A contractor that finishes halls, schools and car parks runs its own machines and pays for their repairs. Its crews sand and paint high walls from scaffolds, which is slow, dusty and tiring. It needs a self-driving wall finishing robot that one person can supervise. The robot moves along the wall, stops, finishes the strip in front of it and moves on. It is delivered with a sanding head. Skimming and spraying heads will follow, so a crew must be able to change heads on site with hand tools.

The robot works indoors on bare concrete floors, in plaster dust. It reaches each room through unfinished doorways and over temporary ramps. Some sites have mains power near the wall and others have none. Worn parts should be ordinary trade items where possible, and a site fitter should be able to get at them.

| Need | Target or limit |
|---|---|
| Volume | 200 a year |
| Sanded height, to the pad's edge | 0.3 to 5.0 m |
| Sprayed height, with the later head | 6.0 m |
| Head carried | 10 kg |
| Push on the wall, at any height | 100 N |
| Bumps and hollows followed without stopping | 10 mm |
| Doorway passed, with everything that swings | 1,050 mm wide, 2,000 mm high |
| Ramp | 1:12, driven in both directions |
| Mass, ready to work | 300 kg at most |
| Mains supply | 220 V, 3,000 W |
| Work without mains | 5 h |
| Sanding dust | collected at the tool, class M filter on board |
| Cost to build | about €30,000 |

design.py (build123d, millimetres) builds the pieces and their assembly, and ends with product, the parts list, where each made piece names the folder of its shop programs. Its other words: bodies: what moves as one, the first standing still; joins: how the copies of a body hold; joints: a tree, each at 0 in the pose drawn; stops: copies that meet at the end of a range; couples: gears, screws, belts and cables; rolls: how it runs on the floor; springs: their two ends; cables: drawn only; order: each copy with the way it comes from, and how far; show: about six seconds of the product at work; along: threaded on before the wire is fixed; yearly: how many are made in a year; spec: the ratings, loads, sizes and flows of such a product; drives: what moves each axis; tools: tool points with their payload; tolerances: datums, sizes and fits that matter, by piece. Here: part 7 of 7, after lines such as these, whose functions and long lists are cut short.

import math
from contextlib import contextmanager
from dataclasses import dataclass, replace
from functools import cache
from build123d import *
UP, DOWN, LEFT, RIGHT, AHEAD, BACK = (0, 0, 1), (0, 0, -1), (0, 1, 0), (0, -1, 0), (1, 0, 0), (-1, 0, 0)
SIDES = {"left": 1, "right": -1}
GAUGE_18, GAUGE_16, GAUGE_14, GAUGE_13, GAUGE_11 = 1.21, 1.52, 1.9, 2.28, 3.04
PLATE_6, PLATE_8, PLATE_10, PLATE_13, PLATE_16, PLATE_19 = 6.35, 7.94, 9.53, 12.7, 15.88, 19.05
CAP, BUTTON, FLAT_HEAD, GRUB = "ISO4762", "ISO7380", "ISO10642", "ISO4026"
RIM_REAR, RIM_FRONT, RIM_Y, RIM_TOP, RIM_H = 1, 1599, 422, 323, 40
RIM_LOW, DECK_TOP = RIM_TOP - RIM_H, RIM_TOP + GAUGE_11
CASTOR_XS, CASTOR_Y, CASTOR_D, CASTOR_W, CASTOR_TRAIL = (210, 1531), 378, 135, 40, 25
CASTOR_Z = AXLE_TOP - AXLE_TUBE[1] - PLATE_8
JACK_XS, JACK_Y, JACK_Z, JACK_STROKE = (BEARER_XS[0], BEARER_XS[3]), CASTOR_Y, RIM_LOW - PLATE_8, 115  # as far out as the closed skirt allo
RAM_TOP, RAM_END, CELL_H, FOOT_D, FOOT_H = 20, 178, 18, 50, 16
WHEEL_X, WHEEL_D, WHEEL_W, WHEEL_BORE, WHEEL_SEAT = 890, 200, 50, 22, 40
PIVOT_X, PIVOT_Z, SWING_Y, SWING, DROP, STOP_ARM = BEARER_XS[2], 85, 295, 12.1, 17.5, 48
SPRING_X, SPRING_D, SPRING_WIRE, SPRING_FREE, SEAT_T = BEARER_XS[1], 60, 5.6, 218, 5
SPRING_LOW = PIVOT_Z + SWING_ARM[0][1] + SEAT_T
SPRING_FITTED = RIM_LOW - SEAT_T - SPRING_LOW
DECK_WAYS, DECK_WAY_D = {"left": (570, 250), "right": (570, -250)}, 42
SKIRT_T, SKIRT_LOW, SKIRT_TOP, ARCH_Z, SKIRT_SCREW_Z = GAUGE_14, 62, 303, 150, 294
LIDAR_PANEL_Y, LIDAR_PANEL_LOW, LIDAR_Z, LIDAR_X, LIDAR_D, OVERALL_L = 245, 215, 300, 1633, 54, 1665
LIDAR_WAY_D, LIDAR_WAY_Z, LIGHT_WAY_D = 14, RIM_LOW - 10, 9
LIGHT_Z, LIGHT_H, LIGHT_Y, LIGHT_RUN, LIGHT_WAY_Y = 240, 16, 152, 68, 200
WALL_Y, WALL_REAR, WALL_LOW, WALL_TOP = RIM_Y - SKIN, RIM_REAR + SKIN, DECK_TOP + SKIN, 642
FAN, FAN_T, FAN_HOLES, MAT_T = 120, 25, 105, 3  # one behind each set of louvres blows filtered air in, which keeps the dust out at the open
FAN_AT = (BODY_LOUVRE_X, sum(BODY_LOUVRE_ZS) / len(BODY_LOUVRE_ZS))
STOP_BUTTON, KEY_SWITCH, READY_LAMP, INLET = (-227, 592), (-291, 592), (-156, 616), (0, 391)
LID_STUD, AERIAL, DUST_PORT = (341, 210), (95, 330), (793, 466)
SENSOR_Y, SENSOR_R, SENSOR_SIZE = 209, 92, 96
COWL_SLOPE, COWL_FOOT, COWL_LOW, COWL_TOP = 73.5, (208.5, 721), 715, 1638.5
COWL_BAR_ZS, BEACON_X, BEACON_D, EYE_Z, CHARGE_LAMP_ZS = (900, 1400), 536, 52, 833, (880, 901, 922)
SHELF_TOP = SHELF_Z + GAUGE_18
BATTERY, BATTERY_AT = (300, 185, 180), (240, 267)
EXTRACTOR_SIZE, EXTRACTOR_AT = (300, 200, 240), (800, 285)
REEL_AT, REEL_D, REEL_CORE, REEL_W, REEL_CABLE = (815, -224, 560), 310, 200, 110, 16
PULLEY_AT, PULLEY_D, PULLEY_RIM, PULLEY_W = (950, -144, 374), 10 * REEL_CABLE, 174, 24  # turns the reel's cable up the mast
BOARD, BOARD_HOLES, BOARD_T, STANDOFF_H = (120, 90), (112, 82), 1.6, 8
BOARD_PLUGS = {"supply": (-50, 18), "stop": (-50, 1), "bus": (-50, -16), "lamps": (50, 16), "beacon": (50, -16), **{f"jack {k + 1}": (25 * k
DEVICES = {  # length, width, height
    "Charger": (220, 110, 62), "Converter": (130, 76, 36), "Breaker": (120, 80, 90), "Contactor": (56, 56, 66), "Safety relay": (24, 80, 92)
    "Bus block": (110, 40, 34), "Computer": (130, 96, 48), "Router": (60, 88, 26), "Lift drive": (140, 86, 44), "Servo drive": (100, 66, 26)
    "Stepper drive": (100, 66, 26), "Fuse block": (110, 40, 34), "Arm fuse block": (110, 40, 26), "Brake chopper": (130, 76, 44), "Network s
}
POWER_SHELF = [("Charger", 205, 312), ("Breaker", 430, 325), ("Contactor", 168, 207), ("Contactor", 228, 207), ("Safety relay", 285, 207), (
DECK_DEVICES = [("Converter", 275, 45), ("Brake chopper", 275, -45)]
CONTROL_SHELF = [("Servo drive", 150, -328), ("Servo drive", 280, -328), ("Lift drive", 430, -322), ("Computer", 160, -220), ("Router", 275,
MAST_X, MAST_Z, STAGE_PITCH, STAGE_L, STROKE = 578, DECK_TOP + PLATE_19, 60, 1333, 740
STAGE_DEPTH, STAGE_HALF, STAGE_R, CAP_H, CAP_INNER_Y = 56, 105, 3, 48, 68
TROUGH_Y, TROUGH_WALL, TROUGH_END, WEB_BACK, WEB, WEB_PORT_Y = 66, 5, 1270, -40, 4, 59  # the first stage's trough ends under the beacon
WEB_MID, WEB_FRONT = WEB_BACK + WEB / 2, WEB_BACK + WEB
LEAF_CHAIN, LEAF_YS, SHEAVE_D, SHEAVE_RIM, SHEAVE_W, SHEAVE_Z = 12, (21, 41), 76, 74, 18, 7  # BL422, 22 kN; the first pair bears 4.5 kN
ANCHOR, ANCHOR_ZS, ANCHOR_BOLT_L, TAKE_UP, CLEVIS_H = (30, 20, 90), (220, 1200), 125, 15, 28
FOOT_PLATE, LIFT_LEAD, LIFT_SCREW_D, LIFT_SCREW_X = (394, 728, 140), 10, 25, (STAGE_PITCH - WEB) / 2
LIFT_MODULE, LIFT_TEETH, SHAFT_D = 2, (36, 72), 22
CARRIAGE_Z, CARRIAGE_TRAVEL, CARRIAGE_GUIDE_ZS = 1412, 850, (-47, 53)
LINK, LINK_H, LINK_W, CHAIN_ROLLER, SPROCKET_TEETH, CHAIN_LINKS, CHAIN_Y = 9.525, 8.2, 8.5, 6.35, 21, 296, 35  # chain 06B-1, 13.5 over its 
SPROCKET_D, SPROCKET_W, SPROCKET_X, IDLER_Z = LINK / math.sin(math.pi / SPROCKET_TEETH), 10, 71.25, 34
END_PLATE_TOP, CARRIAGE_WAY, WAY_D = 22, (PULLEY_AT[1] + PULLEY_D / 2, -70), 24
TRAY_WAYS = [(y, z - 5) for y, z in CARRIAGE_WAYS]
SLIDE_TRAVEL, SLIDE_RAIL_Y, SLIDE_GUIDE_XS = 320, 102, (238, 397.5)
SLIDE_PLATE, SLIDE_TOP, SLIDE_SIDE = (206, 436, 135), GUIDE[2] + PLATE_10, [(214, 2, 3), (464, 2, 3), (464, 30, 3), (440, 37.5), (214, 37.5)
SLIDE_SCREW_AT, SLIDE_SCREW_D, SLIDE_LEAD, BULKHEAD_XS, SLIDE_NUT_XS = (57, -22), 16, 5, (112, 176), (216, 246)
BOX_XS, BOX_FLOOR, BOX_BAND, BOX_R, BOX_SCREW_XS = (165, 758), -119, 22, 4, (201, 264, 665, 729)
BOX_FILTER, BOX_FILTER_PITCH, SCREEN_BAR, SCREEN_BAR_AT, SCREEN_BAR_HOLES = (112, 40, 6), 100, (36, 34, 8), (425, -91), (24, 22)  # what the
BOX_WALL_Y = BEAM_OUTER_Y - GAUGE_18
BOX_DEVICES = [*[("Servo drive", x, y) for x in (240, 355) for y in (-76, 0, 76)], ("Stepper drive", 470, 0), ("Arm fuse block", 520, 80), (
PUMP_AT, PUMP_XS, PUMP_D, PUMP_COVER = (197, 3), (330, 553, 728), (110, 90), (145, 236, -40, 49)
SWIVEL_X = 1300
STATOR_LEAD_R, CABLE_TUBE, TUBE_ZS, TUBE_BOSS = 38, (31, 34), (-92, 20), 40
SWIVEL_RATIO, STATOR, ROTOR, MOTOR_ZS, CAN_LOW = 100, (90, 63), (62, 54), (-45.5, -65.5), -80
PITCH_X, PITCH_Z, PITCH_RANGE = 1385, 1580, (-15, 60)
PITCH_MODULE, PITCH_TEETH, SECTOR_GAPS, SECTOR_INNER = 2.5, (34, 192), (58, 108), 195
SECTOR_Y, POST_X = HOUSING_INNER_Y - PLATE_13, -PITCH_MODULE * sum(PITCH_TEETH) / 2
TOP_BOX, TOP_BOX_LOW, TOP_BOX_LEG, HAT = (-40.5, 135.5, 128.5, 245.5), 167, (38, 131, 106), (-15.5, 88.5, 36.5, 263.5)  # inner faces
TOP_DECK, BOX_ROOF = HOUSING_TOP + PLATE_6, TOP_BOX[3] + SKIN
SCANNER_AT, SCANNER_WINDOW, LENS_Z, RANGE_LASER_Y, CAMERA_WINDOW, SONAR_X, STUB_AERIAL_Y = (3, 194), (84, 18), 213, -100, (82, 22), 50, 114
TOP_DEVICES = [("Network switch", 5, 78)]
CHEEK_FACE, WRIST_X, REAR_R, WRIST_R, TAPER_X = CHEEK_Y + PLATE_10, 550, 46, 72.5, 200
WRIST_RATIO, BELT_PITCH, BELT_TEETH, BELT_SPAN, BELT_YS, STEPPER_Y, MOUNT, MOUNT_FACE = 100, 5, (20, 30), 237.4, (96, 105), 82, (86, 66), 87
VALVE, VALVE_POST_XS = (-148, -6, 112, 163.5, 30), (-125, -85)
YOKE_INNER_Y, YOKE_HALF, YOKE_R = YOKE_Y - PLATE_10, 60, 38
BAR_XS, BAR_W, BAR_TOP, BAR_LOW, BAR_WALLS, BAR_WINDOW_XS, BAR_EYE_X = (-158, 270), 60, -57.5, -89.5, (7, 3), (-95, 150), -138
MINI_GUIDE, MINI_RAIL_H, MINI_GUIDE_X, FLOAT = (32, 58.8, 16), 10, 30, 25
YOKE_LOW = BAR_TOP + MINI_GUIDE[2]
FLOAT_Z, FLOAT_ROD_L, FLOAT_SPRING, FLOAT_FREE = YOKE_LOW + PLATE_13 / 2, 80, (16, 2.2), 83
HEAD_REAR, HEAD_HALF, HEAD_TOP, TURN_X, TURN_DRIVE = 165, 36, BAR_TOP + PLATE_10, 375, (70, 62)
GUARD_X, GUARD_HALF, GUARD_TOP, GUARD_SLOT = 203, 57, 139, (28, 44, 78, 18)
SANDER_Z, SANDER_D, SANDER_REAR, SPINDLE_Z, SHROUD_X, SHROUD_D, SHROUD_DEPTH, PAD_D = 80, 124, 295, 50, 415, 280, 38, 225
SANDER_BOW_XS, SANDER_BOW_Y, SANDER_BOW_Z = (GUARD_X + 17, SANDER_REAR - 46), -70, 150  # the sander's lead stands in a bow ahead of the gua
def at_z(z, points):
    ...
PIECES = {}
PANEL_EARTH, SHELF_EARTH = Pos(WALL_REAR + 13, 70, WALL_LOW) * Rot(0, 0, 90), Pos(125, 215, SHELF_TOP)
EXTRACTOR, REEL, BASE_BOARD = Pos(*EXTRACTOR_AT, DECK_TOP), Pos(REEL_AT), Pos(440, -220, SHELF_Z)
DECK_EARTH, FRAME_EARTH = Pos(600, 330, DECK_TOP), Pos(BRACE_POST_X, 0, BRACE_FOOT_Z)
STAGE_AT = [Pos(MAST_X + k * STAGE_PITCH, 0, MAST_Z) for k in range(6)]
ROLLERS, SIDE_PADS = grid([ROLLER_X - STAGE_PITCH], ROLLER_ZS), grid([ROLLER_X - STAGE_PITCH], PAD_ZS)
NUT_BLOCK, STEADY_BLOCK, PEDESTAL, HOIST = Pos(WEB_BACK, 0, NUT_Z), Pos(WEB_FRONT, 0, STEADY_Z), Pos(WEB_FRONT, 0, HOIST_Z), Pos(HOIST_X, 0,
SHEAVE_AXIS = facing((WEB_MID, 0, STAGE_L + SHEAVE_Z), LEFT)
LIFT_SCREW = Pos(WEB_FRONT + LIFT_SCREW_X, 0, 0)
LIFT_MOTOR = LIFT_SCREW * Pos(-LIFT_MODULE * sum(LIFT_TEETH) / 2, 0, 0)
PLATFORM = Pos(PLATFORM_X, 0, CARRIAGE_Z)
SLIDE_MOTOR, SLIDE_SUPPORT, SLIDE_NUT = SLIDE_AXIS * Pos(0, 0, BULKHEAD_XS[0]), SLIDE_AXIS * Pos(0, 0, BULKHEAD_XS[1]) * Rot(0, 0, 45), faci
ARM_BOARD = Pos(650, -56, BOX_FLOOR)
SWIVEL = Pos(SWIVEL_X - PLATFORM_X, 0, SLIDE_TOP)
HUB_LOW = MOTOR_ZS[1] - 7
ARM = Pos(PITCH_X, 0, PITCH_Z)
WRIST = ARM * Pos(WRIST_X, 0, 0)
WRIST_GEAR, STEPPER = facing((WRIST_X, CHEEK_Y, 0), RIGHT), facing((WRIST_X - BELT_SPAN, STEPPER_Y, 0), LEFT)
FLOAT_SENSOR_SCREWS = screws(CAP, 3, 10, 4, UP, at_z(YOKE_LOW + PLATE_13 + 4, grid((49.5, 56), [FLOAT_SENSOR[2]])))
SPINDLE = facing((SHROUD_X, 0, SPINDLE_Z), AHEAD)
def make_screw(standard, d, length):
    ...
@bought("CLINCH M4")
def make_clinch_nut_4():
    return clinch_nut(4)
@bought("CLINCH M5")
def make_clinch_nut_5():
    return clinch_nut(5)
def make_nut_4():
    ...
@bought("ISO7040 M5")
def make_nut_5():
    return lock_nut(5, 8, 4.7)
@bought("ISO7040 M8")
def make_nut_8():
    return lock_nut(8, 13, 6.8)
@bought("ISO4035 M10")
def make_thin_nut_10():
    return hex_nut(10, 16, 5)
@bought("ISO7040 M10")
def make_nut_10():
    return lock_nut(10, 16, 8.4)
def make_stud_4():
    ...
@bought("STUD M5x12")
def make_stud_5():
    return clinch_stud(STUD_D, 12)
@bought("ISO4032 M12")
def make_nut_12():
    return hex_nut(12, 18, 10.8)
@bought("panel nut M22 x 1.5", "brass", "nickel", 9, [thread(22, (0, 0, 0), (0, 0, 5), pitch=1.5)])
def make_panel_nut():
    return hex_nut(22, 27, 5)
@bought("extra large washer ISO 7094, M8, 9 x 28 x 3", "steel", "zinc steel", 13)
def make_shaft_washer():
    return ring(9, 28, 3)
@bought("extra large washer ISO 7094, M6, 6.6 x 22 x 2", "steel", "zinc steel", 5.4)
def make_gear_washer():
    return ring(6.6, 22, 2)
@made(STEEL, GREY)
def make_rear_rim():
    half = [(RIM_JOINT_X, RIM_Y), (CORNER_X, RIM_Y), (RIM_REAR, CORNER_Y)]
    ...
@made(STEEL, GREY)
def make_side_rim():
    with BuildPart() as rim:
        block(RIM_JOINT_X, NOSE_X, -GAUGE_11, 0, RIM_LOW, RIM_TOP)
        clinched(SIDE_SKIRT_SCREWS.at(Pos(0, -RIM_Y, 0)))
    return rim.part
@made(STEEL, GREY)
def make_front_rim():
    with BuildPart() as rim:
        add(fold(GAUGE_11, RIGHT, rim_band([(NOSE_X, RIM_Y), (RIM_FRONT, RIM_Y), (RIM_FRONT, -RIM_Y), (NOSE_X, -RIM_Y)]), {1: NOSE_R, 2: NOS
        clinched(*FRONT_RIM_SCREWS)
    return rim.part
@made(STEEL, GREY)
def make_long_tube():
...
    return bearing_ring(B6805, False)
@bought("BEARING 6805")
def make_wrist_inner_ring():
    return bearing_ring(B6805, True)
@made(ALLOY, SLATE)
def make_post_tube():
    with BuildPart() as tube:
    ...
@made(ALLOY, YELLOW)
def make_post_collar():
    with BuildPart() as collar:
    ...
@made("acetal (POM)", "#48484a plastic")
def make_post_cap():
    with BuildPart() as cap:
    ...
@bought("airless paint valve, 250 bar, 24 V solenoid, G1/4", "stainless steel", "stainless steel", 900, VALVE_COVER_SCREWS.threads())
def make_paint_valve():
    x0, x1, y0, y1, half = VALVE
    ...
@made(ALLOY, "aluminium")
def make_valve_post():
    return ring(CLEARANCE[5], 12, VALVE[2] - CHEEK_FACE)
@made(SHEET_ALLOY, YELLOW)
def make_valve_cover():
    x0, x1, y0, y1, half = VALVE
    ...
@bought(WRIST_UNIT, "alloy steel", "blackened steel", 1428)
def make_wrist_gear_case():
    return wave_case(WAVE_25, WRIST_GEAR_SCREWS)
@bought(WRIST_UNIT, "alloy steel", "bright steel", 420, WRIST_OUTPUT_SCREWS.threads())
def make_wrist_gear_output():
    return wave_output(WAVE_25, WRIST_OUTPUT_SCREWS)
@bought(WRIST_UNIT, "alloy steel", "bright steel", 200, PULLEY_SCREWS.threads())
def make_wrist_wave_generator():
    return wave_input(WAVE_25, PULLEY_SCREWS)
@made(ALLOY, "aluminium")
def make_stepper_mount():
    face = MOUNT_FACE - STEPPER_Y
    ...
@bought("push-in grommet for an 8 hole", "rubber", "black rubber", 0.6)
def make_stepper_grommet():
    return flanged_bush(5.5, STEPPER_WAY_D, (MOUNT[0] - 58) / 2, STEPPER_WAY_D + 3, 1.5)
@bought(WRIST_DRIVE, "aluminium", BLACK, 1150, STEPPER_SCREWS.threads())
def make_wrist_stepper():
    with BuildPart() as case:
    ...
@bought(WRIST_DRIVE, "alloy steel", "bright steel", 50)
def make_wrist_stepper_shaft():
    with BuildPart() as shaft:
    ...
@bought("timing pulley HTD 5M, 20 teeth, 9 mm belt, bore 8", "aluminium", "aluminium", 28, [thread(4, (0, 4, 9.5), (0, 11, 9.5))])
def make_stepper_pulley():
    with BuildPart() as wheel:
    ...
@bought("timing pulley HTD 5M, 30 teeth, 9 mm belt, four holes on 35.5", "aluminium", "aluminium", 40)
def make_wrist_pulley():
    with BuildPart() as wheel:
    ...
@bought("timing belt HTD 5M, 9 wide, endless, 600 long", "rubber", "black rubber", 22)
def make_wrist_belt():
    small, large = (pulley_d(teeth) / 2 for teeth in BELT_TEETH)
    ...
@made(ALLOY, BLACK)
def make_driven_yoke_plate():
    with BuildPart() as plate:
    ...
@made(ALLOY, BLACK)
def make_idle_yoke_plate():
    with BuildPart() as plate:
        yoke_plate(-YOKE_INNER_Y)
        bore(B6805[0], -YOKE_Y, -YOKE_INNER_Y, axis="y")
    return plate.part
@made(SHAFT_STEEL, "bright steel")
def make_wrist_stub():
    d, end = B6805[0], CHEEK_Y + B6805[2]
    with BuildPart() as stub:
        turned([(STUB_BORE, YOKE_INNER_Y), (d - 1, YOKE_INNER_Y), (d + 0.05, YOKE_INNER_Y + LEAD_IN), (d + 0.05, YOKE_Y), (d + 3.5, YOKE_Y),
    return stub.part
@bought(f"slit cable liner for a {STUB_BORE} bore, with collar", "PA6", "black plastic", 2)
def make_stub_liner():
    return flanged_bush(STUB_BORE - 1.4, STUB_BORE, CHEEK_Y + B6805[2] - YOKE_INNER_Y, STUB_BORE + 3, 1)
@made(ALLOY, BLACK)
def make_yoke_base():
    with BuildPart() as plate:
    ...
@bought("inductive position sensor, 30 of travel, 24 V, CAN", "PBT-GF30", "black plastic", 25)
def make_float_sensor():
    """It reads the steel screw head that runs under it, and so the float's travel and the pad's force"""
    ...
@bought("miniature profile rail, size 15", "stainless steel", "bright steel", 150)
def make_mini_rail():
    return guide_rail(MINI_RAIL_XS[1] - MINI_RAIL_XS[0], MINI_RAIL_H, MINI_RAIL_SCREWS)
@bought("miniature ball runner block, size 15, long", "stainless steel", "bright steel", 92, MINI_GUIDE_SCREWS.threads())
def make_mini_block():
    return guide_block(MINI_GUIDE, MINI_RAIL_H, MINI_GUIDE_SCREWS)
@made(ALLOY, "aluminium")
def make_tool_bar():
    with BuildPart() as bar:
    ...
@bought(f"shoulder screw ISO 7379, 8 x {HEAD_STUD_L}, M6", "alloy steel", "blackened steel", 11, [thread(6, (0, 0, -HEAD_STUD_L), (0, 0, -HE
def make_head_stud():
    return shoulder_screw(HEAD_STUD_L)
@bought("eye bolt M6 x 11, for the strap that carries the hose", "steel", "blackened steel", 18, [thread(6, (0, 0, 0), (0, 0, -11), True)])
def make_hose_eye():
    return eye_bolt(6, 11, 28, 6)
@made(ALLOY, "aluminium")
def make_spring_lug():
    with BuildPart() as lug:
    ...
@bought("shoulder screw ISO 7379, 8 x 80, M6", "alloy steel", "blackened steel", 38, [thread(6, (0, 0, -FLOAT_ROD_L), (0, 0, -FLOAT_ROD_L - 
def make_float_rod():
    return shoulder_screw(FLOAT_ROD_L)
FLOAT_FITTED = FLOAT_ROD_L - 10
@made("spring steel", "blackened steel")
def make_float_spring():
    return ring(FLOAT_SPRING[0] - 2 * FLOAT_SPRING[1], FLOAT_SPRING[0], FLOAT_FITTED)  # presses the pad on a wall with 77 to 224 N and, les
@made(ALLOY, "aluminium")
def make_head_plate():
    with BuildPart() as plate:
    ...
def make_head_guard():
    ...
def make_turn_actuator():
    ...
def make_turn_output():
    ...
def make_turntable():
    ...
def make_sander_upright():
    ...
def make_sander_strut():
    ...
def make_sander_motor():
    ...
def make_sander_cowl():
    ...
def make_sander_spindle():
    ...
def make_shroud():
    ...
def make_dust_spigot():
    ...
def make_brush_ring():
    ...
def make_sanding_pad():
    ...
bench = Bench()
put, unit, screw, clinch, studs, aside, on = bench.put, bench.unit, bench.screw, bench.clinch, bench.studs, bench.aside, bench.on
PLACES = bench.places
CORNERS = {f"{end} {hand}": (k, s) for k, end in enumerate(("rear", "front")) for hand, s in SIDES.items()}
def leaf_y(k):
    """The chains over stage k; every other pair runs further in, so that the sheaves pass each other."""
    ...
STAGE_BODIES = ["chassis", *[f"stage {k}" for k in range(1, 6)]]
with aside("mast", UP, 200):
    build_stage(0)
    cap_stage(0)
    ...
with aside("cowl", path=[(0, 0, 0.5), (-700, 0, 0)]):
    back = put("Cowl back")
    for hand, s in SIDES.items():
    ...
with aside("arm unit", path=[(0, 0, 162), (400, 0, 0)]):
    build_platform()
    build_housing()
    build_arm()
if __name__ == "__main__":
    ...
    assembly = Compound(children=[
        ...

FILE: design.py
        *[at * make_turn_actuator() for at in PLACES["Turn actuator"]],  # Turn actuator
        *[at * make_turn_output() for at in PLACES["Turn output"]],  # Turn output
        *[at * make_head_guard() for at in PLACES["Head guard"]],  # Head guard
        *[at * make_turntable() for at in PLACES["Turntable"]],  # Turntable
        *[at * make_sander_upright() for at in PLACES["Sander upright"]],  # Sander upright
        *[at * make_sander_strut() for at in PLACES["Sander strut"]],  # Sander strut
        *[at * make_sander_motor() for at in PLACES["Sander motor"]],  # Sander motor
        *[at * make_sander_cowl() for at in PLACES["Sander cowl"]],  # Sander cowl
        *[at * make_sander_spindle() for at in PLACES["Sander spindle"]],  # Sander spindle
        *[at * make_shroud() for at in PLACES["Shroud"]],  # Shroud
        *[at * make_dust_spigot() for at in PLACES["Dust spigot"]],  # Dust spigot
        *[at * make_brush_ring() for at in PLACES["Brush ring"]],  # Brush ring
        *[at * make_sanding_pad() for at in PLACES["Sanding pad"]],  # Sanding pad
        *[at * make_rear_panel() for at in PLACES["Rear panel"]],  # Rear panel
        *[at * make_stop_button_body() for at in PLACES["Stop button body"]],  # Stop button body
        *[at * make_stop_button_head() for at in PLACES["Stop button head"]],  # Stop button head
        *[at * make_key_switch() for at in PLACES["Key switch"]],  # Key switch
        *[at * make_mains_inlet() for at in PLACES["Mains inlet"]],  # Mains inlet
        *[at * make_ready_lamp() for at in PLACES["Ready lamp"]],  # Ready lamp
        *[at * make_left_panel() for at in PLACES["Left panel"]],  # Left panel
        *[at * make_stud_4() for at in PLACES["Stud 4"]],  # Stud 4
        *[at * make_filter_mat() for at in PLACES["Filter mat"]],  # Filter mat
        *[at * make_fan() for at in PLACES["Fan"]],  # Fan
        *[at * make_nut_4() for at in PLACES["Nut 4"]],  # Nut 4
        *[at * make_left_lobe_side() for at in PLACES["Left lobe side"]],  # Left lobe side
        *[at * make_left_lobe_top() for at in PLACES["Left lobe top"]],  # Left lobe top
        *[at * make_lobe_corner() for at in PLACES["Lobe corner"]],  # Lobe corner
        *[at * make_sensor_bracket() for at in PLACES["Sensor bracket"]],  # Sensor bracket
        *[at * make_lobe_sensor() for at in PLACES["Lobe sensor"]],  # Lobe sensor
        *[at * make_lobe_sensor_glass() for at in PLACES["Lobe sensor glass"]],  # Lobe sensor glass
        *[at * make_right_panel() for at in PLACES["Right panel"]],  # Right panel
        *[at * make_right_lobe_side() for at in PLACES["Right lobe side"]],  # Right lobe side
        *[at * make_right_lobe_top() for at in PLACES["Right lobe top"]],  # Right lobe top
        *[at * make_dust_port() for at in PLACES["Dust port"]],  # Dust port
        *[at * make_port_seal() for at in PLACES["Port seal"]],  # Port seal
        *[at * make_left_lid() for at in PLACES["Left lid"]],  # Left lid
        *[at * make_aerial() for at in PLACES["Aerial"]],  # Aerial
        *[at * make_right_lid() for at in PLACES["Right lid"]],  # Right lid
        *[at * make_left_skirt() for at in PLACES["Left skirt"]],  # Left skirt
        *[at * make_right_skirt() for at in PLACES["Right skirt"]],  # Right skirt
        *[at * make_rear_skirt() for at in PLACES["Rear skirt"]],  # Rear skirt
        *[at * make_light_grommet() for at in PLACES["Light grommet"]],  # Light grommet
        *[at * make_light_strip() for at in PLACES["Light strip"]],  # Light strip
        *[at * make_front_skirt() for at in PLACES["Front skirt"]],  # Front skirt
        *[at * make_gear_guard() for at in PLACES["Gear guard"]],  # Gear guard
        *[at * make_lidar_panel() for at in PLACES["Lidar panel"]],  # Lidar panel
        *[at * make_lidar_grommet() for at in PLACES["Lidar grommet"]],  # Lidar grommet
        *[at * make_lidar_collar() for at in PLACES["Lidar collar"]],  # Lidar collar
        *[at * make_lidar() for at in PLACES["Lidar"]],  # Lidar
        *[at * make_screw(BUTTON, 3, 6) for at in PLACES["Button screw M3x6"]],  # Button screw M3x6
        *[at * make_screw(BUTTON, 3, 10) for at in PLACES["Button screw M3x10"]],  # Button screw M3x10
        *[at * make_screw(BUTTON, 3, 12) for at in PLACES["Button screw M3x12"]],  # Button screw M3x12
        *[at * make_screw(BUTTON, 4, 8) for at in PLACES["Button screw M4x8"]],  # Button screw M4x8
        *[at * make_screw(BUTTON, 4, 10) for at in PLACES["Button screw M4x10"]],  # Button screw M4x10
        *[at * make_screw(BUTTON, 4, 12) for at in PLACES["Button screw M4x12"]],  # Button screw M4x12
        *[at * make_screw(BUTTON, 4, 16) for at in PLACES["Button screw M4x16"]],  # Button screw M4x16
        *[at * make_screw(BUTTON, 4, 20) for at in PLACES["Button screw M4x20"]],  # Button screw M4x20
        *[at * make_screw(BUTTON, 5, 8) for at in PLACES["Button screw M5x8"]],  # Button screw M5x8
        *[at * make_screw(BUTTON, 5, 10) for at in PLACES["Button screw M5x10"]],  # Button screw M5x10
        *[at * make_screw(BUTTON, 5, 12) for at in PLACES["Button screw M5x12"]],  # Button screw M5x12
        *[at * make_screw(BUTTON, 5, 20) for at in PLACES["Button screw M5x20"]],  # Button screw M5x20
        *[at * make_screw(BUTTON, 6, 10) for at in PLACES["Button screw M6x10"]],  # Button screw M6x10
        *[at * make_screw(BUTTON, 6, 12) for at in PLACES["Button screw M6x12"]],  # Button screw M6x12
        *[at * make_screw(BUTTON, 6, 16) for at in PLACES["Button screw M6x16"]],  # Button screw M6x16
        *[at * make_screw(BUTTON, 6, 20) for at in PLACES["Button screw M6x20"]],  # Button screw M6x20
        *[at * make_screw(BUTTON, 6, 25) for at in PLACES["Button screw M6x25"]],  # Button screw M6x25
        *[at * make_screw(BUTTON, 6, 35) for at in PLACES["Button screw M6x35"]],  # Button screw M6x35
        *[at * make_screw(BUTTON, 8, 12) for at in PLACES["Button screw M8x12"]],  # Button screw M8x12
        *[at * make_screw(BUTTON, 8, 20) for at in PLACES["Button screw M8x20"]],  # Button screw M8x20
        *[at * make_screw(CAP, 3, 6) for at in PLACES["Cap screw M3x6"]],  # Cap screw M3x6
        *[at * make_screw(CAP, 3, 10) for at in PLACES["Cap screw M3x10"]],  # Cap screw M3x10
        *[at * make_screw(CAP, 3, 12) for at in PLACES["Cap screw M3x12"]],  # Cap screw M3x12
        *[at * make_screw(CAP, 3, 14) for at in PLACES["Cap screw M3x14"]],  # Cap screw M3x14
        *[at * make_screw(CAP, 3, 40) for at in PLACES["Cap screw M3x40"]],  # Cap screw M3x40
        *[at * make_screw(CAP, 4, 12) for at in PLACES["Cap screw M4x12"]],  # Cap screw M4x12
        *[at * make_screw(CAP, 4, 14) for at in PLACES["Cap screw M4x14"]],  # Cap screw M4x14
        *[at * make_screw(CAP, 4, 16) for at in PLACES["Cap screw M4x16"]],  # Cap screw M4x16
        *[at * make_screw(CAP, 4, 18) for at in PLACES["Cap screw M4x18"]],  # Cap screw M4x18
        *[at * make_screw(CAP, 4, 20) for at in PLACES["Cap screw M4x20"]],  # Cap screw M4x20
        *[at * make_screw(CAP, 4, 25) for at in PLACES["Cap screw M4x25"]],  # Cap screw M4x25
        *[at * make_screw(CAP, 5, 12) for at in PLACES["Cap screw M5x12"]],  # Cap screw M5x12
        *[at * make_screw(CAP, 5, 16) for at in PLACES["Cap screw M5x16"]],  # Cap screw M5x16
        *[at * make_screw(CAP, 5, 18) for at in PLACES["Cap screw M5x18"]],  # Cap screw M5x18
        *[at * make_screw(CAP, 5, 20) for at in PLACES["Cap screw M5x20"]],  # Cap screw M5x20
        *[at * make_screw(CAP, 5, 30) for at in PLACES["Cap screw M5x30"]],  # Cap screw M5x30
        *[at * make_screw(CAP, 5, 60) for at in PLACES["Cap screw M5x60"]],  # Cap screw M5x60
        *[at * make_screw(CAP, 6, 12) for at in PLACES["Cap screw M6x12"]],  # Cap screw M6x12
        *[at * make_screw(CAP, 6, 16) for at in PLACES["Cap screw M6x16"]],  # Cap screw M6x16
        *[at * make_screw(CAP, 6, 20) for at in PLACES["Cap screw M6x20"]],  # Cap screw M6x20
        *[at * make_screw(CAP, 6, 25) for at in PLACES["Cap screw M6x25"]],  # Cap screw M6x25
        *[at * make_screw(CAP, 6, 30) for at in PLACES["Cap screw M6x30"]],  # Cap screw M6x30
        *[at * make_screw(CAP, 6, 35) for at in PLACES["Cap screw M6x35"]],  # Cap screw M6x35
        *[at * make_screw(CAP, 8, 12) for at in PLACES["Cap screw M8x12"]],  # Cap screw M8x12
        *[at * make_screw(CAP, 8, 18) for at in PLACES["Cap screw M8x18"]],  # Cap screw M8x18

        *[at * make_screw(CAP, 8, 20) for at in PLACES["Cap screw M8x20"]],  # Cap screw M8x20
        *[at * make_screw(CAP, 8, 25) for at in PLACES["Cap screw M8x25"]],  # Cap screw M8x25
        *[at * make_screw(CAP, 8, 30) for at in PLACES["Cap screw M8x30"]],  # Cap screw M8x30
        *[at * make_screw(CAP, 8, 55) for at in PLACES["Cap screw M8x55"]],  # Cap screw M8x55
        *[at * make_screw(CAP, 10, 30) for at in PLACES["Cap screw M10x30"]],  # Cap screw M10x30
        *[at * make_screw(CAP, 10, 45) for at in PLACES["Cap screw M10x45"]],  # Cap screw M10x45
        *[at * make_screw(FLAT_HEAD, 4, 12) for at in PLACES["Countersunk screw M4x12"]],  # Countersunk screw M4x12
        *[at * make_screw(FLAT_HEAD, 4, 16) for at in PLACES["Countersunk screw M4x16"]],  # Countersunk screw M4x16
        *[at * make_screw(FLAT_HEAD, 6, 12) for at in PLACES["Countersunk screw M6x12"]],  # Countersunk screw M6x12
        *[at * make_screw(FLAT_HEAD, 6, 25) for at in PLACES["Countersunk screw M6x25"]],  # Countersunk screw M6x25
        *[at * make_screw(FLAT_HEAD, 6, 55) for at in PLACES["Countersunk screw M6x55"]],  # Countersunk screw M6x55
        *[at * make_screw(GRUB, 4, 6) for at in PLACES["Set screw M4x6"]],  # Set screw M4x6
    ])

# ---- Joints


def point(place):
    return [round(v, 3) for v in place.position]


def joint(name, kind, parent, child, place, axis, travel=None, **more):
    return {"name": name, "type": kind, "on": parent, "moves": child, "at": point(place), "axis": list(axis), **({"range": list(travel)} if travel else {}), **more}


def drive(name, fixed, moving, rated, peak, speed, brake=True):
    return {"joint": name, "by": [fixed, moving], "rated": rated, "peak": peak, "speed": speed, "brake": brake}


def stop(name, at, *between):
    return {"joint": name, "at": at, "between": list(between)}


def couple(follows, leads, ratio, *between, **more):
    return {"follows": follows, "drive": leads, **({"ratio": ratio} if ratio else {}), **({"between": list(between)} if between else {}), **more}


JOINTS, DRIVES, STOPS, COUPLES, SPRINGS, WHEELS = [], [], [], [], [], []
for n, (corner, (k, s)) in enumerate(CORNERS.items(), 1):
    castor = Pos(CASTOR_XS[k], s * CASTOR_Y, CASTOR_Z)
    JOINTS += [
        joint(f"{corner} castor swivel", "hinge", "chassis", f"{corner} fork", castor, UP),
        joint(f"{corner} castor", "hinge", f"{corner} fork", f"{corner} castor", castor * Pos(CASTOR_AXLE[0], 0, CASTOR_AXLE[1]), LEFT),
        joint(f"{corner} jack", "slide", "chassis", f"{corner} ram", Pos(JACK_XS[k], s * JACK_Y, JACK_Z - 120), DOWN, (0, JACK_STROKE)),
    ]
    DRIVES.append(drive(f"{corner} jack", f"Jack case-{n}", f"Jack ram-{n}", 2500, 3000, 4))
    STOPS += [stop(f"{corner} jack", at, f"Jack ram-{n}", f"Jack case-{n}") for at in (0, JACK_STROKE)]
    WHEELS.append([f"{corner} castor", f"Castor wheel-{n}"])
for n, (hand, s) in enumerate(SIDES.items(), 1):
    JOINTS += [
        joint(f"{hand} suspension", "hinge", "chassis", f"{hand} swing arm", Pos(PIVOT_X, s * SWING_Y, PIVOT_Z), LEFT, (-DROP, SWING), holds_by="load"),  # it drops when the jacks or a ramp lift the chassis
        joint(f"{hand} wheel", "hinge", f"{hand} swing arm", f"{hand} wheel", Pos(WHEEL_X, s * (SWING_Y + WHEEL_SEAT), WHEEL_D / 2), LEFT),
    ]
    DRIVES.append(drive(f"{hand} wheel", f"Wheel motor-{n}", f"Wheel shaft-{n}", 35, 100, 230))
    STOPS += [stop(f"{hand} suspension", at, f"Swing arm-{n}", f"Pivot pin-{2 * n}") for at in (-DROP, SWING)]
    SPRINGS.append({"copy": f"Wheel spring-{n}", "from": [f"{hand} swing arm", [SPRING_X, s * SWING_Y, SPRING_LOW]], "to": ["chassis", [SPRING_X, s * SWING_Y, SPRING_LOW + SPRING_FITTED]]})
    WHEELS.append([f"{hand} wheel", f"Drive wheel-{n}"])

STAGE_JOINTS = [None, "lift", *STAGE_BODIES[2:]]
for k in range(1, 6):
    JOINTS.append(joint(STAGE_JOINTS[k], "slide", STAGE_BODIES[k - 1], STAGE_BODIES[k], STAGE_AT[k] * Pos(0, 0, 300), UP, (0, STROKE)))
for k in range(1, 5):
    JOINTS += [joint(f"{hand} sheave {k}", "hinge", STAGE_BODIES[k], f"{hand} sheave {k}", STAGE_AT[k] * SHEAVE_AXIS * Pos(0, 0, s * leaf_y(k)), LEFT) for hand, s in SIDES.items()]
    COUPLES.append(couple(STAGE_JOINTS[k + 1], STAGE_JOINTS[k], 1, cable=True))  # pulled by a pair of leaf chains, which also turn the sheaves
JOINTS += [
    joint("reel", "hinge", "chassis", "reel", REEL, LEFT),  # its own spring winds the cable in
    joint("guide pulley", "hinge", "chassis", "guide pulley", Pos(PULLEY_AT), AHEAD),
    joint("lift screw", "hinge", "chassis", "lift screw", STAGE_AT[0] * LIFT_SCREW, UP),
    joint("lift rotor", "hinge", "chassis", "lift rotor", STAGE_AT[0] * LIFT_MOTOR, UP),
    joint("carriage", "slide", "stage 5", "carriage", PLATFORM, UP, (-CARRIAGE_TRAVEL, 0)),
    joint("hoist shaft", "hinge", "stage 5", "hoist shaft", STAGE_AT[5] * HOIST * HOIST_AXIS, LEFT),
    *[joint(f"{hand} idler", "hinge", "stage 5", f"{hand} idler", STAGE_AT[5] * Pos(SPROCKET_X, s * CHAIN_Y, STAGE_L + IDLER_Z), LEFT) for hand, s in SIDES.items()],
    joint("slide", "slide", "carriage", "slide", PLATFORM * SWIVEL, AHEAD, (0, SLIDE_TRAVEL)),
    joint("slide screw", "hinge", "carriage", "slide screw", PLATFORM * SLIDE_SUPPORT, AHEAD),
    joint("swivel", "hinge", "slide", "housing", PLATFORM * SWIVEL, UP, (-90, 90)),
    joint("swivel rotor", "hinge", "slide", "swivel rotor", PLATFORM * SWIVEL, UP),
    joint("arm pitch", "hinge", "housing", "arm", ARM, LEFT, PITCH_RANGE, after={"slide": SLIDE_TRAVEL}),
    joint("pitch pinion", "hinge", "arm", "pitch pinion", ARM * PINION_AXIS, LEFT),
    joint("tool pitch", "hinge", "arm", "wrist", WRIST, LEFT, (-90, 90)),
    joint("wrist input", "hinge", "arm", "wrist input", WRIST, LEFT),
    joint("wrist rotor", "hinge", "arm", "wrist rotor", ARM * STEPPER, LEFT),
    joint("float", "slide", "wrist", "tool bar", WRIST * Pos(0, 0, BAR_TOP), BACK, (0, FLOAT), holds_by="load"),
    joint("tool turn", "hinge", "tool bar", "head", WRIST * Pos(TURN_X, 0, BAR_TOP), UP, (-90, 90)),
    joint("sander", "hinge", "head", "pad", WRIST * SPINDLE, AHEAD),
]
DRIVES += [
    drive("lift", "Lift motor-1", "Lift motor shaft-1", 15000, 19000, 60),  # it carries 6 kN, and trips at 8 kN or when a slack chain takes the load off it
    drive("carriage", "Hoist motor-1", "Hoist shaft-1", 1150, 2600, 200),
    drive("slide", "Slide motor-1", "Slide motor shaft-1", 700, 1900, 100, False),
    drive("swivel", "Swivel stator-1", "Swivel rotor-1", 125, 280, 24, False),  # its servo drive limits the peak
    drive("arm pitch", "Pitch motor-1", "Pitch motor shaft-1", 240, 600, 20),
    drive("tool pitch", "Wrist stepper-1", "Wrist stepper shaft-1", 85, 125, 30),
    drive("tool turn", "Turn actuator-1", "Turn output-1", 20, 45, 60),
    drive("sander", "Sander motor-1", "Sander spindle-1", 5, 10, 8400, False),
]
STOPS += [
    stop("lift", 0, "Driven stage-1", "Foot plate-1"), stop("lift", STROKE, f"Track roller-{len(ROLLERS)}", "Cap block-1"),
    stop("carriage", 0, "Runner block-2", "Stop sleeve-5"), stop("carriage", -CARRIAGE_TRAVEL, "Runner block-1", "Stop sleeve-1"),
    stop("slide", 0, "Runner block-5", "Stop sleeve-3"), stop("slide", SLIDE_TRAVEL, "Runner block-7", "End plate-1"),
    stop("float", 0, "Spring lug-1", "Float rod-1"), stop("float", FLOAT, "Spring lug-1", "Mini block-1"),
]
COUPLES += [
    couple("lift screw", "lift", -360 / LIFT_LEAD, "Lift screw-1", "Lift nut-1", unit=True),
    couple("lift rotor", "lift screw", -LIFT_TEETH[1] / LIFT_TEETH[0], "Lift pinion-1", "Lift gear-1"),
    couple("hoist shaft", "carriage", -math.degrees(2 / SPROCKET_D), "Attachment plate-1", "Drive sprocket-1", belt="Carriage chain-1"),
    *[couple(f"{hand} idler", "hoist shaft", None, f"Idler sprocket-{n}", f"Drive sprocket-{n}", belt=f"Carriage chain-{n}") for n, hand in enumerate(SIDES, 1)],
    couple("slide screw", "slide", -360 / SLIDE_LEAD, "Slide screw-1", "Slide nut-1", unit=True),
    couple("swivel rotor", "swivel", -SWIVEL_RATIO, "Swivel wave generator-1", "Swivel gear output-1", unit=True),
    couple("pitch pinion", "arm pitch", PITCH_TEETH[1] / PITCH_TEETH[0], "Pitch pinion-1", "Sector-1"),
    couple("wrist input", "tool pitch", -WRIST_RATIO, "Wrist wave generator-1", "Wrist gear output-1", unit=True),
    couple("wrist rotor", "wrist input", None, "Stepper pulley-1", "Wrist pulley-1", belt="Wrist belt-1"),
]
SPRINGS.append({"copy": "Float spring-1", "from": ["wrist", point(WRIST * Pos(YOKE_HALF, 0, FLOAT_Z))], "to": ["tool bar", point(WRIST * Pos(YOKE_HALF + FLOAT_FITTED, 0, FLOAT_Z))]})


def lift_chain(k, y):
    """From the stage behind stage k, over its sheave, to the foot of the stage ahead; a BL422 leaf chain drawn as a cord"""
    r, z, at = SHEAVE_D / 2, STAGE_L + SHEAVE_Z, lambda x, z: point(STAGE_AT[k] * Pos(WEB_MID + x, y, z))
    behind, here, ahead = STAGE_BODIES[k - 1:k + 2]
    return {"d": LEAF_CHAIN, "finish": "grey steel", "through": [
        [behind, at(-r, ANCHOR_ZS[1] + TAKE_UP + CLEVIS_H), UP], [here, at(-r, z), UP], [here, at(0, z + r), AHEAD], [here, at(r, z), DOWN], [ahead, at(r, ANCHOR_ZS[0] + TAKE_UP + CLEVIS_H), DOWN]]}


CABLES = [lift_chain(k, s * leaf_y(k)) for k in range(1, 5) for s in (1, -1)]


# ---- Cables
# Mains, 220 V 13.6 A: inlet - enclosed breaker under the left lid - charger; earth wires run to lugs on the frame, the deck, the rear panel and the power shelf.
# 48 V, 125 A: charger and both packs - bus block - two contactors in series, with precharge - fuse block. Each way of that has its own fuse and lead:
#   arm 60 A (10 mm2, over the reel), lift drive 50 A (10 mm2), wheel drives and brake chopper 20 A each and dust extractor 15 A (2.5 mm2).
# 48 V, 60 A on the arm, whose loads add up to 57 A: reel - supply plug - arm fuse block, and from it a fused lead to each drive:
#   sander 30 A (4 mm2), hoist and pitch 20 A (2.5 mm2), slide, swivel, pump, wrist, tool turn and converter 10 A (1 mm2).
# 24 V, 15 A: a converter in the body, which the key switch turns on, and one in the driver box feed boards, sensors, lamps, fans and brakes.
# Stop button and key switch - safety relay. It opens safe torque off on every drive, in the arm over the reel, and the jacks' 24 V at the base
#   board's stop plug; then it drops both contactors, whose mirror contacts it reads back. The brakes close without current.
# Lift, wheel, hoist, slide, swivel, pitch, pump and sander motors each have a servo drive and the wrist a stepper drive, with power,
#   brake and encoder in one cable; the tool's turn actuator has its own drive. The base's board runs the four jacks, reads their
#   load cells through the jacks' cables and lights the lamps; the arm's runs the paint valve and feeds the top box and the float's sensor.
# Computer, boards and drives share a CAN bus, whose lead also carries the two stop channels.
# Ethernet: computer - router - reel - coupler in the arm fuse block - switch in the top box - both cameras.
# Leads that share a way are drawn as one, and the coiled leads to the hoist motor and the load cells are drawn straight
# The dust hose from spigot to port, and the hoses of the paint valve and putty pump, are plugged in on site


def cable(d, *legs, finish="black rubber"):
    """Legs are (body, datum, corner, ...); each corner is rounded to 3.2 diameters."""
    corners = [(body, (datum * Pos(p)).position) for body, datum, *points in legs for p in points]
    ways = [(b - a).normalized() for (_, a), (_, b) in zip(corners, corners[1:])]
    through = [(*corners[0], ways[0])]
    for (body, p), before, after in zip(corners[1:], ways, ways[1:]):
        setback = 3.2 * d * math.tan(math.radians(before.get_angle(after)) / 2)
        through += [(body, p - before * setback, before), (body, p + after * setback, after)] if setback > 0.5 else [(body, p, after)]
    through.append((*corners[-1], ways[-1]))
    return {"d": d, "finish": finish, "through": [[body, [round(v, 2) for v in p], [round(v, 4) for v in way]] for body, p, way in through]}


def base(*points):
    return ("chassis", Pos(), *points)


def terminal(devices, floor, name, along=0, nth=0):
    x, y = [(x, y) for n, x, y in devices if n == name][nth]
    return x + along, y, floor + DEVICES[name][2]


def body_terminal(name, along=0, nth=0):
    on_deck = name in [n for n, *_ in DECK_DEVICES]
    return terminal(DECK_DEVICES, DECK_TOP, name, along) if on_deck else terminal(POWER_SHELF + CONTROL_SHELF, SHELF_TOP, name, along, nth)


def box_terminal(name, along=0, nth=0):
    return terminal(BOX_DEVICES, BOX_FLOOR + GAUGE_18, name, along, nth)


def board_plug(board, name):
    return tuple((board * Pos(*BOARD_PLUGS[name], STANDOFF_H + BOARD_T)).position)


def rise(p, z):
    """From a terminal straight up to z."""
    return p, (p[0], p[1], z)


def over(a, z, b, *between):
    return *rise(a, z), *at_z(z, between), *reversed(rise(b, z))


def through_deck(hand, z, dx, dy, low):
    x, y = DECK_WAYS[hand]
    behind_the_mast = [(MAST_X + 2 * WEB_BACK + dx, s * STAGE_HALF, z) for s in (-1, 1) if hand == "left"]
    return *behind_the_mast, (x + dx, y + dy, z), (x + dx, y + dy, low)


def to_reel(y, z):
    """Through the right lobe, behind the drum, to the slip ring."""
    return (620, y, z), (700, y, REEL_AT[2]), (REEL_AT[0] - 35, y, REEL_AT[2])


T, B = body_terminal, box_terminal
LIFT_MOTOR_X = (STAGE_AT[0] * LIFT_MOTOR).position.X
BASE_PLUG, ARM_PLUG = ({name: board_plug(board, name) for name in BOARD_PLUGS} for board in (BASE_BOARD, ARM_BOARD))
CABLES += [
    cable(8, base((35, *INLET), (62, *INLET), (62, INLET[0], 690), (62, 300, 690), *reversed(rise(T("Breaker", -40), 690)))),
    cable(8, base(*over(T("Charger", -90), 670, T("Breaker", -20)))),
    cable(7, base(*rise(T("Fuse block", 45), 700), (600, EXTRACTOR_AT[1], 700), (600, EXTRACTOR_AT[1], 600), (EXTRACTOR_AT[0] - 73, EXTRACTOR_AT[1], 600))),
    cable(3, base((35, *INLET), (50, *INLET), (50, INLET[0], 560), (50, 215, 560)), ("chassis", SHELF_EARTH, (-40, 0, 2), (-16, 0, 2)), finish="green plastic"),
    cable(3, base((46, *KEY_SWITCH), (76, *KEY_SWITCH), (76, KEY_SWITCH[0], 688), (76, 0, 688), *reversed(rise(T("Converter", 15), 688)))),
    cable(3, base((35, *INLET), (80, *INLET)), ("chassis", FRAME_EARTH, (-50, 0, 2), (-16, 0, 2)), finish="green plastic"),
    cable(3, base((35, *INLET), (50, *INLET), (50, INLET[0], 350)), ("chassis", PANEL_EARTH, (-45, 0, 2), (-16, 0, 2)), finish="green plastic"),
    cable(3, base(*rise(T("Breaker", 40), 645), (562, 330, 645)), ("chassis", DECK_EARTH, (-38, 0, 2), (-16, 0, 2)), finish="green plastic"),
    cable(10, base(*over(T("Charger", 90), 645, T("Bus block", -18), (380, 262)))),
    cable(10, base(*over(T("Bus block", -44), 672, T("Contactor", 16), (340, 180)))),
    cable(10, base(*over(T("Contactor", -16), 640, T("Contactor", 16, 1)))),
    cable(10, base(*over(T("Contactor", -16, 1), 690, T("Fuse block", -45), (300, 250)))),
    cable(5, base(*over(T("Bus block", 4), 600, T("Converter", 58)))),
    *[cable(10, base((404, y, 461), (535, y, 461), (535, y, z), *reversed(rise(T("Bus block", along), z)))) for y, z, along in ((BATTERY_AT[1], 620, 44), (-BATTERY_AT[1], 668, 24))],
    cable(10, base(*over(T("Fuse block", -30), 690, T("Lift drive", -50)))),
    *[cable(7, base(*over(T("Fuse block", 10 * n - 15), 648 + 10 * n, T("Servo drive", -36, n), (360, -130)))) for n in (0, 1)],
    cable(7, base(*over(T("Fuse block", 30), 640, T("Brake chopper", 40)))),
    cable(12, base(*rise(T("Fuse block", 15), 678), (500, -130, 678), *to_reel(-330, 660))),
    cable(5, base(*rise(T("Lift drive", -36), 625), *to_reel(-312, 625))),
    cable(5, base(*rise(T("Router", 15), 636), (330, -270, 636), *to_reel(-344, 636))),
    cable(10, base(*rise(T("Lift drive", 50), 650), (LIFT_MOTOR_X, -130, 650), (LIFT_MOTOR_X, -130, 550), (LIFT_MOTOR_X, -58, 550))),
    *[cable(4, base(*over(T("Safety relay", -6), 650, T("Contactor", 4, n)))) for n in (0, 1)],
    cable(4, base(*over(T("Safety relay", 7), 665, T("Lift drive"), (320, 120)))),
    cable(5, base(*over(T("Safety relay", 3), 672, BASE_PLUG["stop"], (330, 120)))),
    cable(4, base(*over(T("Converter", 22), 660, T("Safety relay")))),
    *[cable(4, base((46, y, z), (70, y, z), (70, y, high), (70, 170, high), *reversed(rise(T("Safety relay", along), high)))) for (y, z), high, along in ((STOP_BUTTON, 676, -7), (KEY_SWITCH, 682, -3))],
    cable(5, base(*over(T("Converter", 50), 655, BASE_PLUG["supply"]))),
    cable(4, base(*over(T("Converter", 29), 640, T("Computer", 30), (310, -130)))),
    cable(4, base(*over(T("Computer", 50), 605, T("Router", -15)))),
    cable(4, base(*over(T("Computer", 40), 615, BASE_PLUG["bus"], (341, -240)))),
    *[cable(4, base(*over(a, 600, b))) for a, b in ((T("Computer", -20), T("Servo drive", -10)), (T("Servo drive", 10), T("Servo drive", -10, 1)), (T("Servo drive", 10, 1), T("Lift drive", -20)))],
    cable(3, base(*rise(T("Router"), 668), (AERIAL[0], -150, 668), (*AERIAL, 668), (*AERIAL, 703))),
    cable(3, base(*rise(BASE_PLUG["lamps"], 625), (341, -170, 625), (40, READY_LAMP[0], READY_LAMP[1]), (8.5, *READY_LAMP))),
    cable(4, base(*rise(BASE_PLUG["beacon"], 692), (BEACON_X - 7, 0, 692), (BEACON_X - 7, 0, COWL_TOP - 16.5))),
    *[cable(3, base(*rise(BASE_PLUG["lamps"], 680), (380, 5 * n - 5, 680), (380, 5 * n - 5, z - 40)), ("chassis", on_cowl_back(z), (0, 0, -40), (0, 0, -7.5))) for n, z in enumerate(CHARGE_LAMP_ZS)],
    cable(5, base(*rise(T("Computer", 10), 632), (560, -250, 632), *through_deck("right", 560, -9, 8, 268), (1400, -228, 268), (1440, -200, 303), (1440, 0, 303), (1540, 0, LIDAR_WAY_Z), (LIDAR_X, 0, LIDAR_WAY_Z), (LIDAR_X, 0, LIDAR_Z + 3))),
]
for n, (hand, s) in enumerate(SIDES.items()):
    CABLES += [
        cable(8, base(*rise(T("Servo drive", 36, n), 640 + 10 * n), (540, -300, 640 + 10 * n), *through_deck(hand, 640 + 10 * n, 9, 0, 180)), (f"{hand} swing arm", Pos(), (WHEEL_X, s * 117.7, 180), (WHEEL_X, s * 117.7, 136))),
        cable(3, base(*rise(BASE_PLUG["lamps"], 640), *through_deck(hand, 640, -10, -2, 255), (60, s * LIGHT_WAY_Y, LIGHT_Z), (RIM_REAR - SKIRT_T, s * LIGHT_WAY_Y, LIGHT_Z))),
        cable(3, base(*over(T("Converter", 40) if s > 0 else BASE_PLUG["supply"], 612, (FAN_AT[0], s * (WALL_Y - FAN_T / 2), FAN_AT[1] + FAN / 2), (325 if s > 0 else 400, s * (WALL_Y - FAN_T / 2))))),
        cable(4, base(*rise(T("Computer", 20 * n), 700), (480, -180, 700), (520, s * 190, 700), (600, s * 300, 690), (950, s * 300, 680)), ("chassis", Pos(0, s * SENSOR_Y, 0) * SENSOR, (s * 70, 0, -22), (0, 0, -22), (0, 0, 0))),
        *[cable(6, base(*rise(BASE_PLUG[f"jack {2 * k + n + 1}"], 645 + 8 * k), *through_deck(hand, 645 + 8 * k, 0, 18 * k - 9, 255), (x, s * 225, 255), (x, s * (JACK_Y - 82), 255))) for k, x in enumerate(JACK_XS)],
        *[cable(4, (f"{end} {hand} ram", Pos(x, s * JACK_Y, JACK_Z - RAM_END - CELL_H / 2), (0, -20 * s, 0), (0, -56 * s, 0)), ("chassis", Pos(x, s * JACK_Y, JACK_Z), (0, -56 * s, -125))) for end, x in zip(("rear", "front"), JACK_XS)],
    ]


def platform(*points):
    return ("carriage", PLATFORM, *points)


# Each lead's diameter and its place in the swivel's tube
SWIVEL_LEADS = {"sander": (10, -9, 0), "pitch": (9, -2, -9.5), "turn": (6, 6.5, -7), "top box": (6, -3, 10), "stepper": (5, 4, 9.5), "network": (5, 9.5, 4), "valve": (4, 10, -1.5), "float": (3, 1, 0)}


def lead(name, start, *legs):
    """From the driver box, in a loop that lets the slide run, through the swivel's tube; a thick lead leaves its terminal lying down."""
    (d, x, y), low, (u, v, top) = SWIVEL_LEADS[name], -70, start
    first = rise(start, low) if 3.2 * d < low - top else ((u, v, top + d / 2), (u + math.copysign(50, 560 - u), v, low))
    bow = [(640, -40, low)] if v > 0 and u > 500 else []
    return cable(d, platform(*first, *bow, (560, d - 112, low)), ("slide", PLATFORM, (560, y, low), (SWIVEL.position.X + x, y, low)), ("housing", ARM, (SWIVEL_X - PITCH_X + x, y, -60)), *legs)


def through_the_shaft(y0, y1, x, z):
    return ("housing", ARM, (-60, y0, z)), ("arm", ARM, (x, y0, z), (x, y1, z))


def through_the_wrist(y, x, z):
    return ("arm", ARM, (WRIST_X + x, y, z)), ("wrist", WRIST, (x, 4, z), (60, 4, z))


def switch_port(along):
    return terminal(TOP_DEVICES, TOP_DECK, "Network switch", along)


def reel_cable():
    """From the drum, under the guide pulley and up the mast to the supply plug."""
    (x, y, z), r = PULLEY_AT, PULLEY_D / 2
    return {"d": REEL_CABLE, "finish": "black rubber", "through": [
        ["chassis", [REEL_AT[0] + (REEL_CORE + REEL_CABLE) / 2, *REEL_AT[1:]], DOWN], ["chassis", [x, y - r, z + 40], DOWN], ["chassis", [x, y - r, z], DOWN],
        ["chassis", [x, y, z - r], LEFT], ["chassis", [x, y + r, z], UP], ["carriage", [x, y + r, CARRIAGE_Z + CARRIAGE_WAY[1] - PLUG_END], UP]]}


WAY_Y, WAY_Z = CARRIAGE_WAY
REAR_WAY, STAR_Z = TRAY_WAYS[1], -66
FUSED = [*[(B("Servo drive", 42, n), d) for n, d in enumerate((5, 7, 7, 5, 8, 5))], (B("Stepper drive", 40), 5), (B("Converter", -50), 5)]
CABLES += [
    reel_cable(),
    cable(14, platform((PLATE_13 + 7, WAY_Y, WAY_Z), (140, *TRAY_WAYS[0]), (200, *TRAY_WAYS[0]), (400, 60, -78), tuple(Vector(B("Arm fuse block", -45)) + (0, 0, 7)))),
    *[cable(d, platform(*over(B("Arm fuse block", 10 * n - 35), STAR_Z + 2 * (d < 7), end))) for n, (end, d) in enumerate(FUSED)],
    cable(7, platform(*rise(B("Servo drive", -30, 2), WAY_Z + 1), (150, -WAY_Y, WAY_Z), (-35, -WAY_Y, WAY_Z)), ("stage 5", STAGE_AT[5], (49, -WAY_Y, 21), (49, 26, 21))),
    cable(6, platform(*rise(B("Servo drive", -30, 0), -72), (205, REAR_WAY[0] - 6, -76), (140, REAR_WAY[0] - 6, -76), (66, 0, -76), (66, 0, 36), (66, SLIDE_SCREW_AT[0], 36), (66, SLIDE_SCREW_AT[0], 14))),
    cable(6, platform(*rise(B("Servo drive", -30, 5), WAY_Z - 1), (190, -WAY_Y + 2, WAY_Z - 10), (140, -WAY_Y + 2, WAY_Z - 10), (140, 110, -100), (140, PUMP_AT[0], -100), (290, PUMP_AT[0], -28), (PUMP_XS[0] + 45, PUMP_AT[0], -28))),
    *[cable(d, platform(*rise(B("Servo drive", along, 3), -70), (580, -100, -70)), ("slide", PLATFORM, (580, 0, -70)), ("slide", PLATFORM * SWIVEL, (x, 0, -70 - SLIDE_TOP), (x, 0, z)))
      for d, along, x, z in ((6, 20, STATOR_LEAD_R, MOTOR_ZS[1]), (4, 32, -STATOR_LEAD_R, HUB_LOW + 1))],
    cable(4, platform(*over(B("Converter", 40), -62, ARM_PLUG["supply"]))),
    *[cable(4, platform(*over(a, -76, b))) for a, b in zip([B("Arm fuse block", -49), B("Stepper drive", -40), *[B("Servo drive", 12, n) for n in (4, 5, 2, 1, 0)]], [B("Stepper drive", 14), *[B("Servo drive", -42, n) for n in (4, 5, 2, 1, 0, 3)]])],
    cable(3, platform(*rise(B("Arm fuse block", -20), -78), (SCREEN_BAR_AT[0], 95, -78), (SCREEN_BAR_AT[0], BOX_WALL_Y - SCREEN_BAR[2], SCREEN_BAR_AT[1])), finish="green plastic"),
    cable(4, platform(*over(ARM_PLUG["bus"], -70, B("Stepper drive", 28)))),
    lead("pitch", B("Servo drive", 0, 1), *through_the_shaft(-14, -97, -5, 0), ("arm", ARM, (-38, -97, 0), (-110, -82, 0), (POST_X + 12, -82, 0))),
    lead("stepper", B("Stepper drive"), *through_the_shaft(7, 96, 3.5, 0), ("arm", ARM, (60, 90, 0), (200, 76, 0), (WRIST_X - BELT_SPAN - 28.5, 76, 0))),
    lead("valve", ARM_PLUG["lamps"], *through_the_shaft(12, 96, -4, 0), ("arm", ARM, (-40, 84, 15), (sum(VALVE_POST_XS) / 2, 82, 15), (sum(VALVE_POST_XS) / 2, 98, 0), (sum(VALVE_POST_XS) / 2, VALVE[2], 0))),
    lead("sander", B("Servo drive", 0, 4), *through_the_shaft(-4, -100, 4.5, 2), *through_the_wrist(-100, 0, 3.5),
         ("tool bar", WRIST, (150, -GUARD_SLOT[0], 22), (SANDER_BOW_XS[0], -GUARD_SLOT[0], 22), (SANDER_BOW_XS[0], SANDER_BOW_Y, SANDER_BOW_Z)),
         ("head", WRIST, (SANDER_BOW_XS[1], 0, SANDER_BOW_Z), (SANDER_BOW_XS[1], 0, 45), (SANDER_REAR - 12, 0, 45))),
    lead("turn", B("Arm fuse block", 45), *through_the_shaft(-8, -94, 2, -6.5), *through_the_wrist(-94, 1, -5),
         ("tool bar", WRIST, (170, -GUARD_SLOT[0], 11), (245, -GUARD_SLOT[0], 11), (BAR_XS[1] + 30, 0, -10), (BAR_XS[1] + 30, 0, BAR_TOP - 35), (TURN_X - TURN_DRIVE[0] / 2 - 14, 0, BAR_TOP - 35))),
    lead("float", ARM_PLUG["beacon"], *through_the_shaft(-12, -88, -1, 7.5), *through_the_wrist(-88, -5.5, -3), ("wrist", WRIST, (85, 17, -3), (85, 17, YOKE_LOW + PLATE_13 + FLOAT_SENSOR_SCREWS.grip))),
    lead("top box", ARM_PLUG["beacon"], ("housing", ARM, (-75, 0, 45), (10, 0, 75), (10, 0, 200), (105, 0, 200))),
    lead("network", B("Arm fuse block", 50), ("housing", ARM, (-70, 8, 45), (0, 8, 75), (0, 8, 216), *reversed(rise(switch_port(-18), 216)))),
    cable(5, ("housing", ARM, *rise(switch_port(18), 214), (60, 30, 214), (105, 30, 214))),

    cable(5, ("housing", ARM, *rise(switch_port(6), 222), (-6, -40, 222), (-6, 22 - TOP_BOX[2], 222))),
    cable(3, ("housing", ARM, *rise(switch_port(-6), LENS_Z), (-1, STUB_AERIAL_Y, LENS_Z), (TOP_BOX[0] + 13.5, STUB_AERIAL_Y, LENS_Z))),
    *[cable(3, ("housing", ARM, (105, y, z), *way)) for y, z, way in (
        (-38, 200, [(55, -38, 200), (55, RANGE_LASER_Y, 200), (75, RANGE_LASER_Y, 200)]),
        (-24, 208, [(SCANNER_AT[0], -24, 208), (SCANNER_AT[0], 22 - TOP_BOX[2], 208)]),
        (38, LENS_Z, [(SONAR_X, 38, LENS_Z), (SONAR_X, TOP_BOX[2] - 28.5, LENS_Z)]),
        (18, 190, [(60, 18, 190), (60, 78, 190), (35, 78, 186)]),
        (0, 222, [(10, 0, 222), (10, 0, BOX_ROOF + 8), (26, 0, BOX_ROOF + 8)]))],
]

product = {
    "name": "Dafang wall finishing robot",
    "yearly": 200,
    "pieces": PIECES,
    "bodies": bench.bodies,
    "joins": bench.joins,
    "joints": JOINTS,
    "stops": STOPS,
    "couples": COUPLES,
    "springs": SPRINGS,
    "drives": DRIVES,
    "rolls": {"along": AHEAD, "wheels": WHEELS},
    "tools": [{"on": "Tool bar-1", "at": point(WRIST * Pos(TURN_X, 0, 0)), "payload_kg": 10}],
    "cables": CABLES,
    "order": bench.order,
    # The gussets are screwed to their carriage plate, drilled and reamed with it for the dowels, and kept with it as a numbered set
    "tolerances": {"together": [["Carriage plate", f"{hand.capitalize()} gusset"] for hand in SIDES]},
    "show": [
        {"move": {"roll": 300}, "seconds": 1},
        {"move": {**{f"{corner} jack": JACK_Z - RAM_END - CELL_H - FOOT_H for corner in CORNERS}, "slide": SLIDE_TRAVEL, "swivel": 25, "tool turn": -25}, "seconds": 1},
        {"move": {"carriage": -CARRIAGE_TRAVEL, "arm pitch": 40, "tool pitch": -40, "sander": 1080}, "seconds": 1.5},
        {"move": {"lift": 450, "carriage": 0, "arm pitch": -10, "tool pitch": 10, "sander": 3240}, "seconds": 2.5},
        {"move": {"lift": 0, "slide": 0, "swivel": 0, "tool turn": 0, "arm pitch": 0, "tool pitch": 0}, "seconds": 1.5},
    ],
    "spec": {"grams": 300000, "volts": 220, "watts": 3000, "run_hours": 5, "loads": [{"on": "Sanding pad-1", "newtons": 100, "way": BACK}]},
}
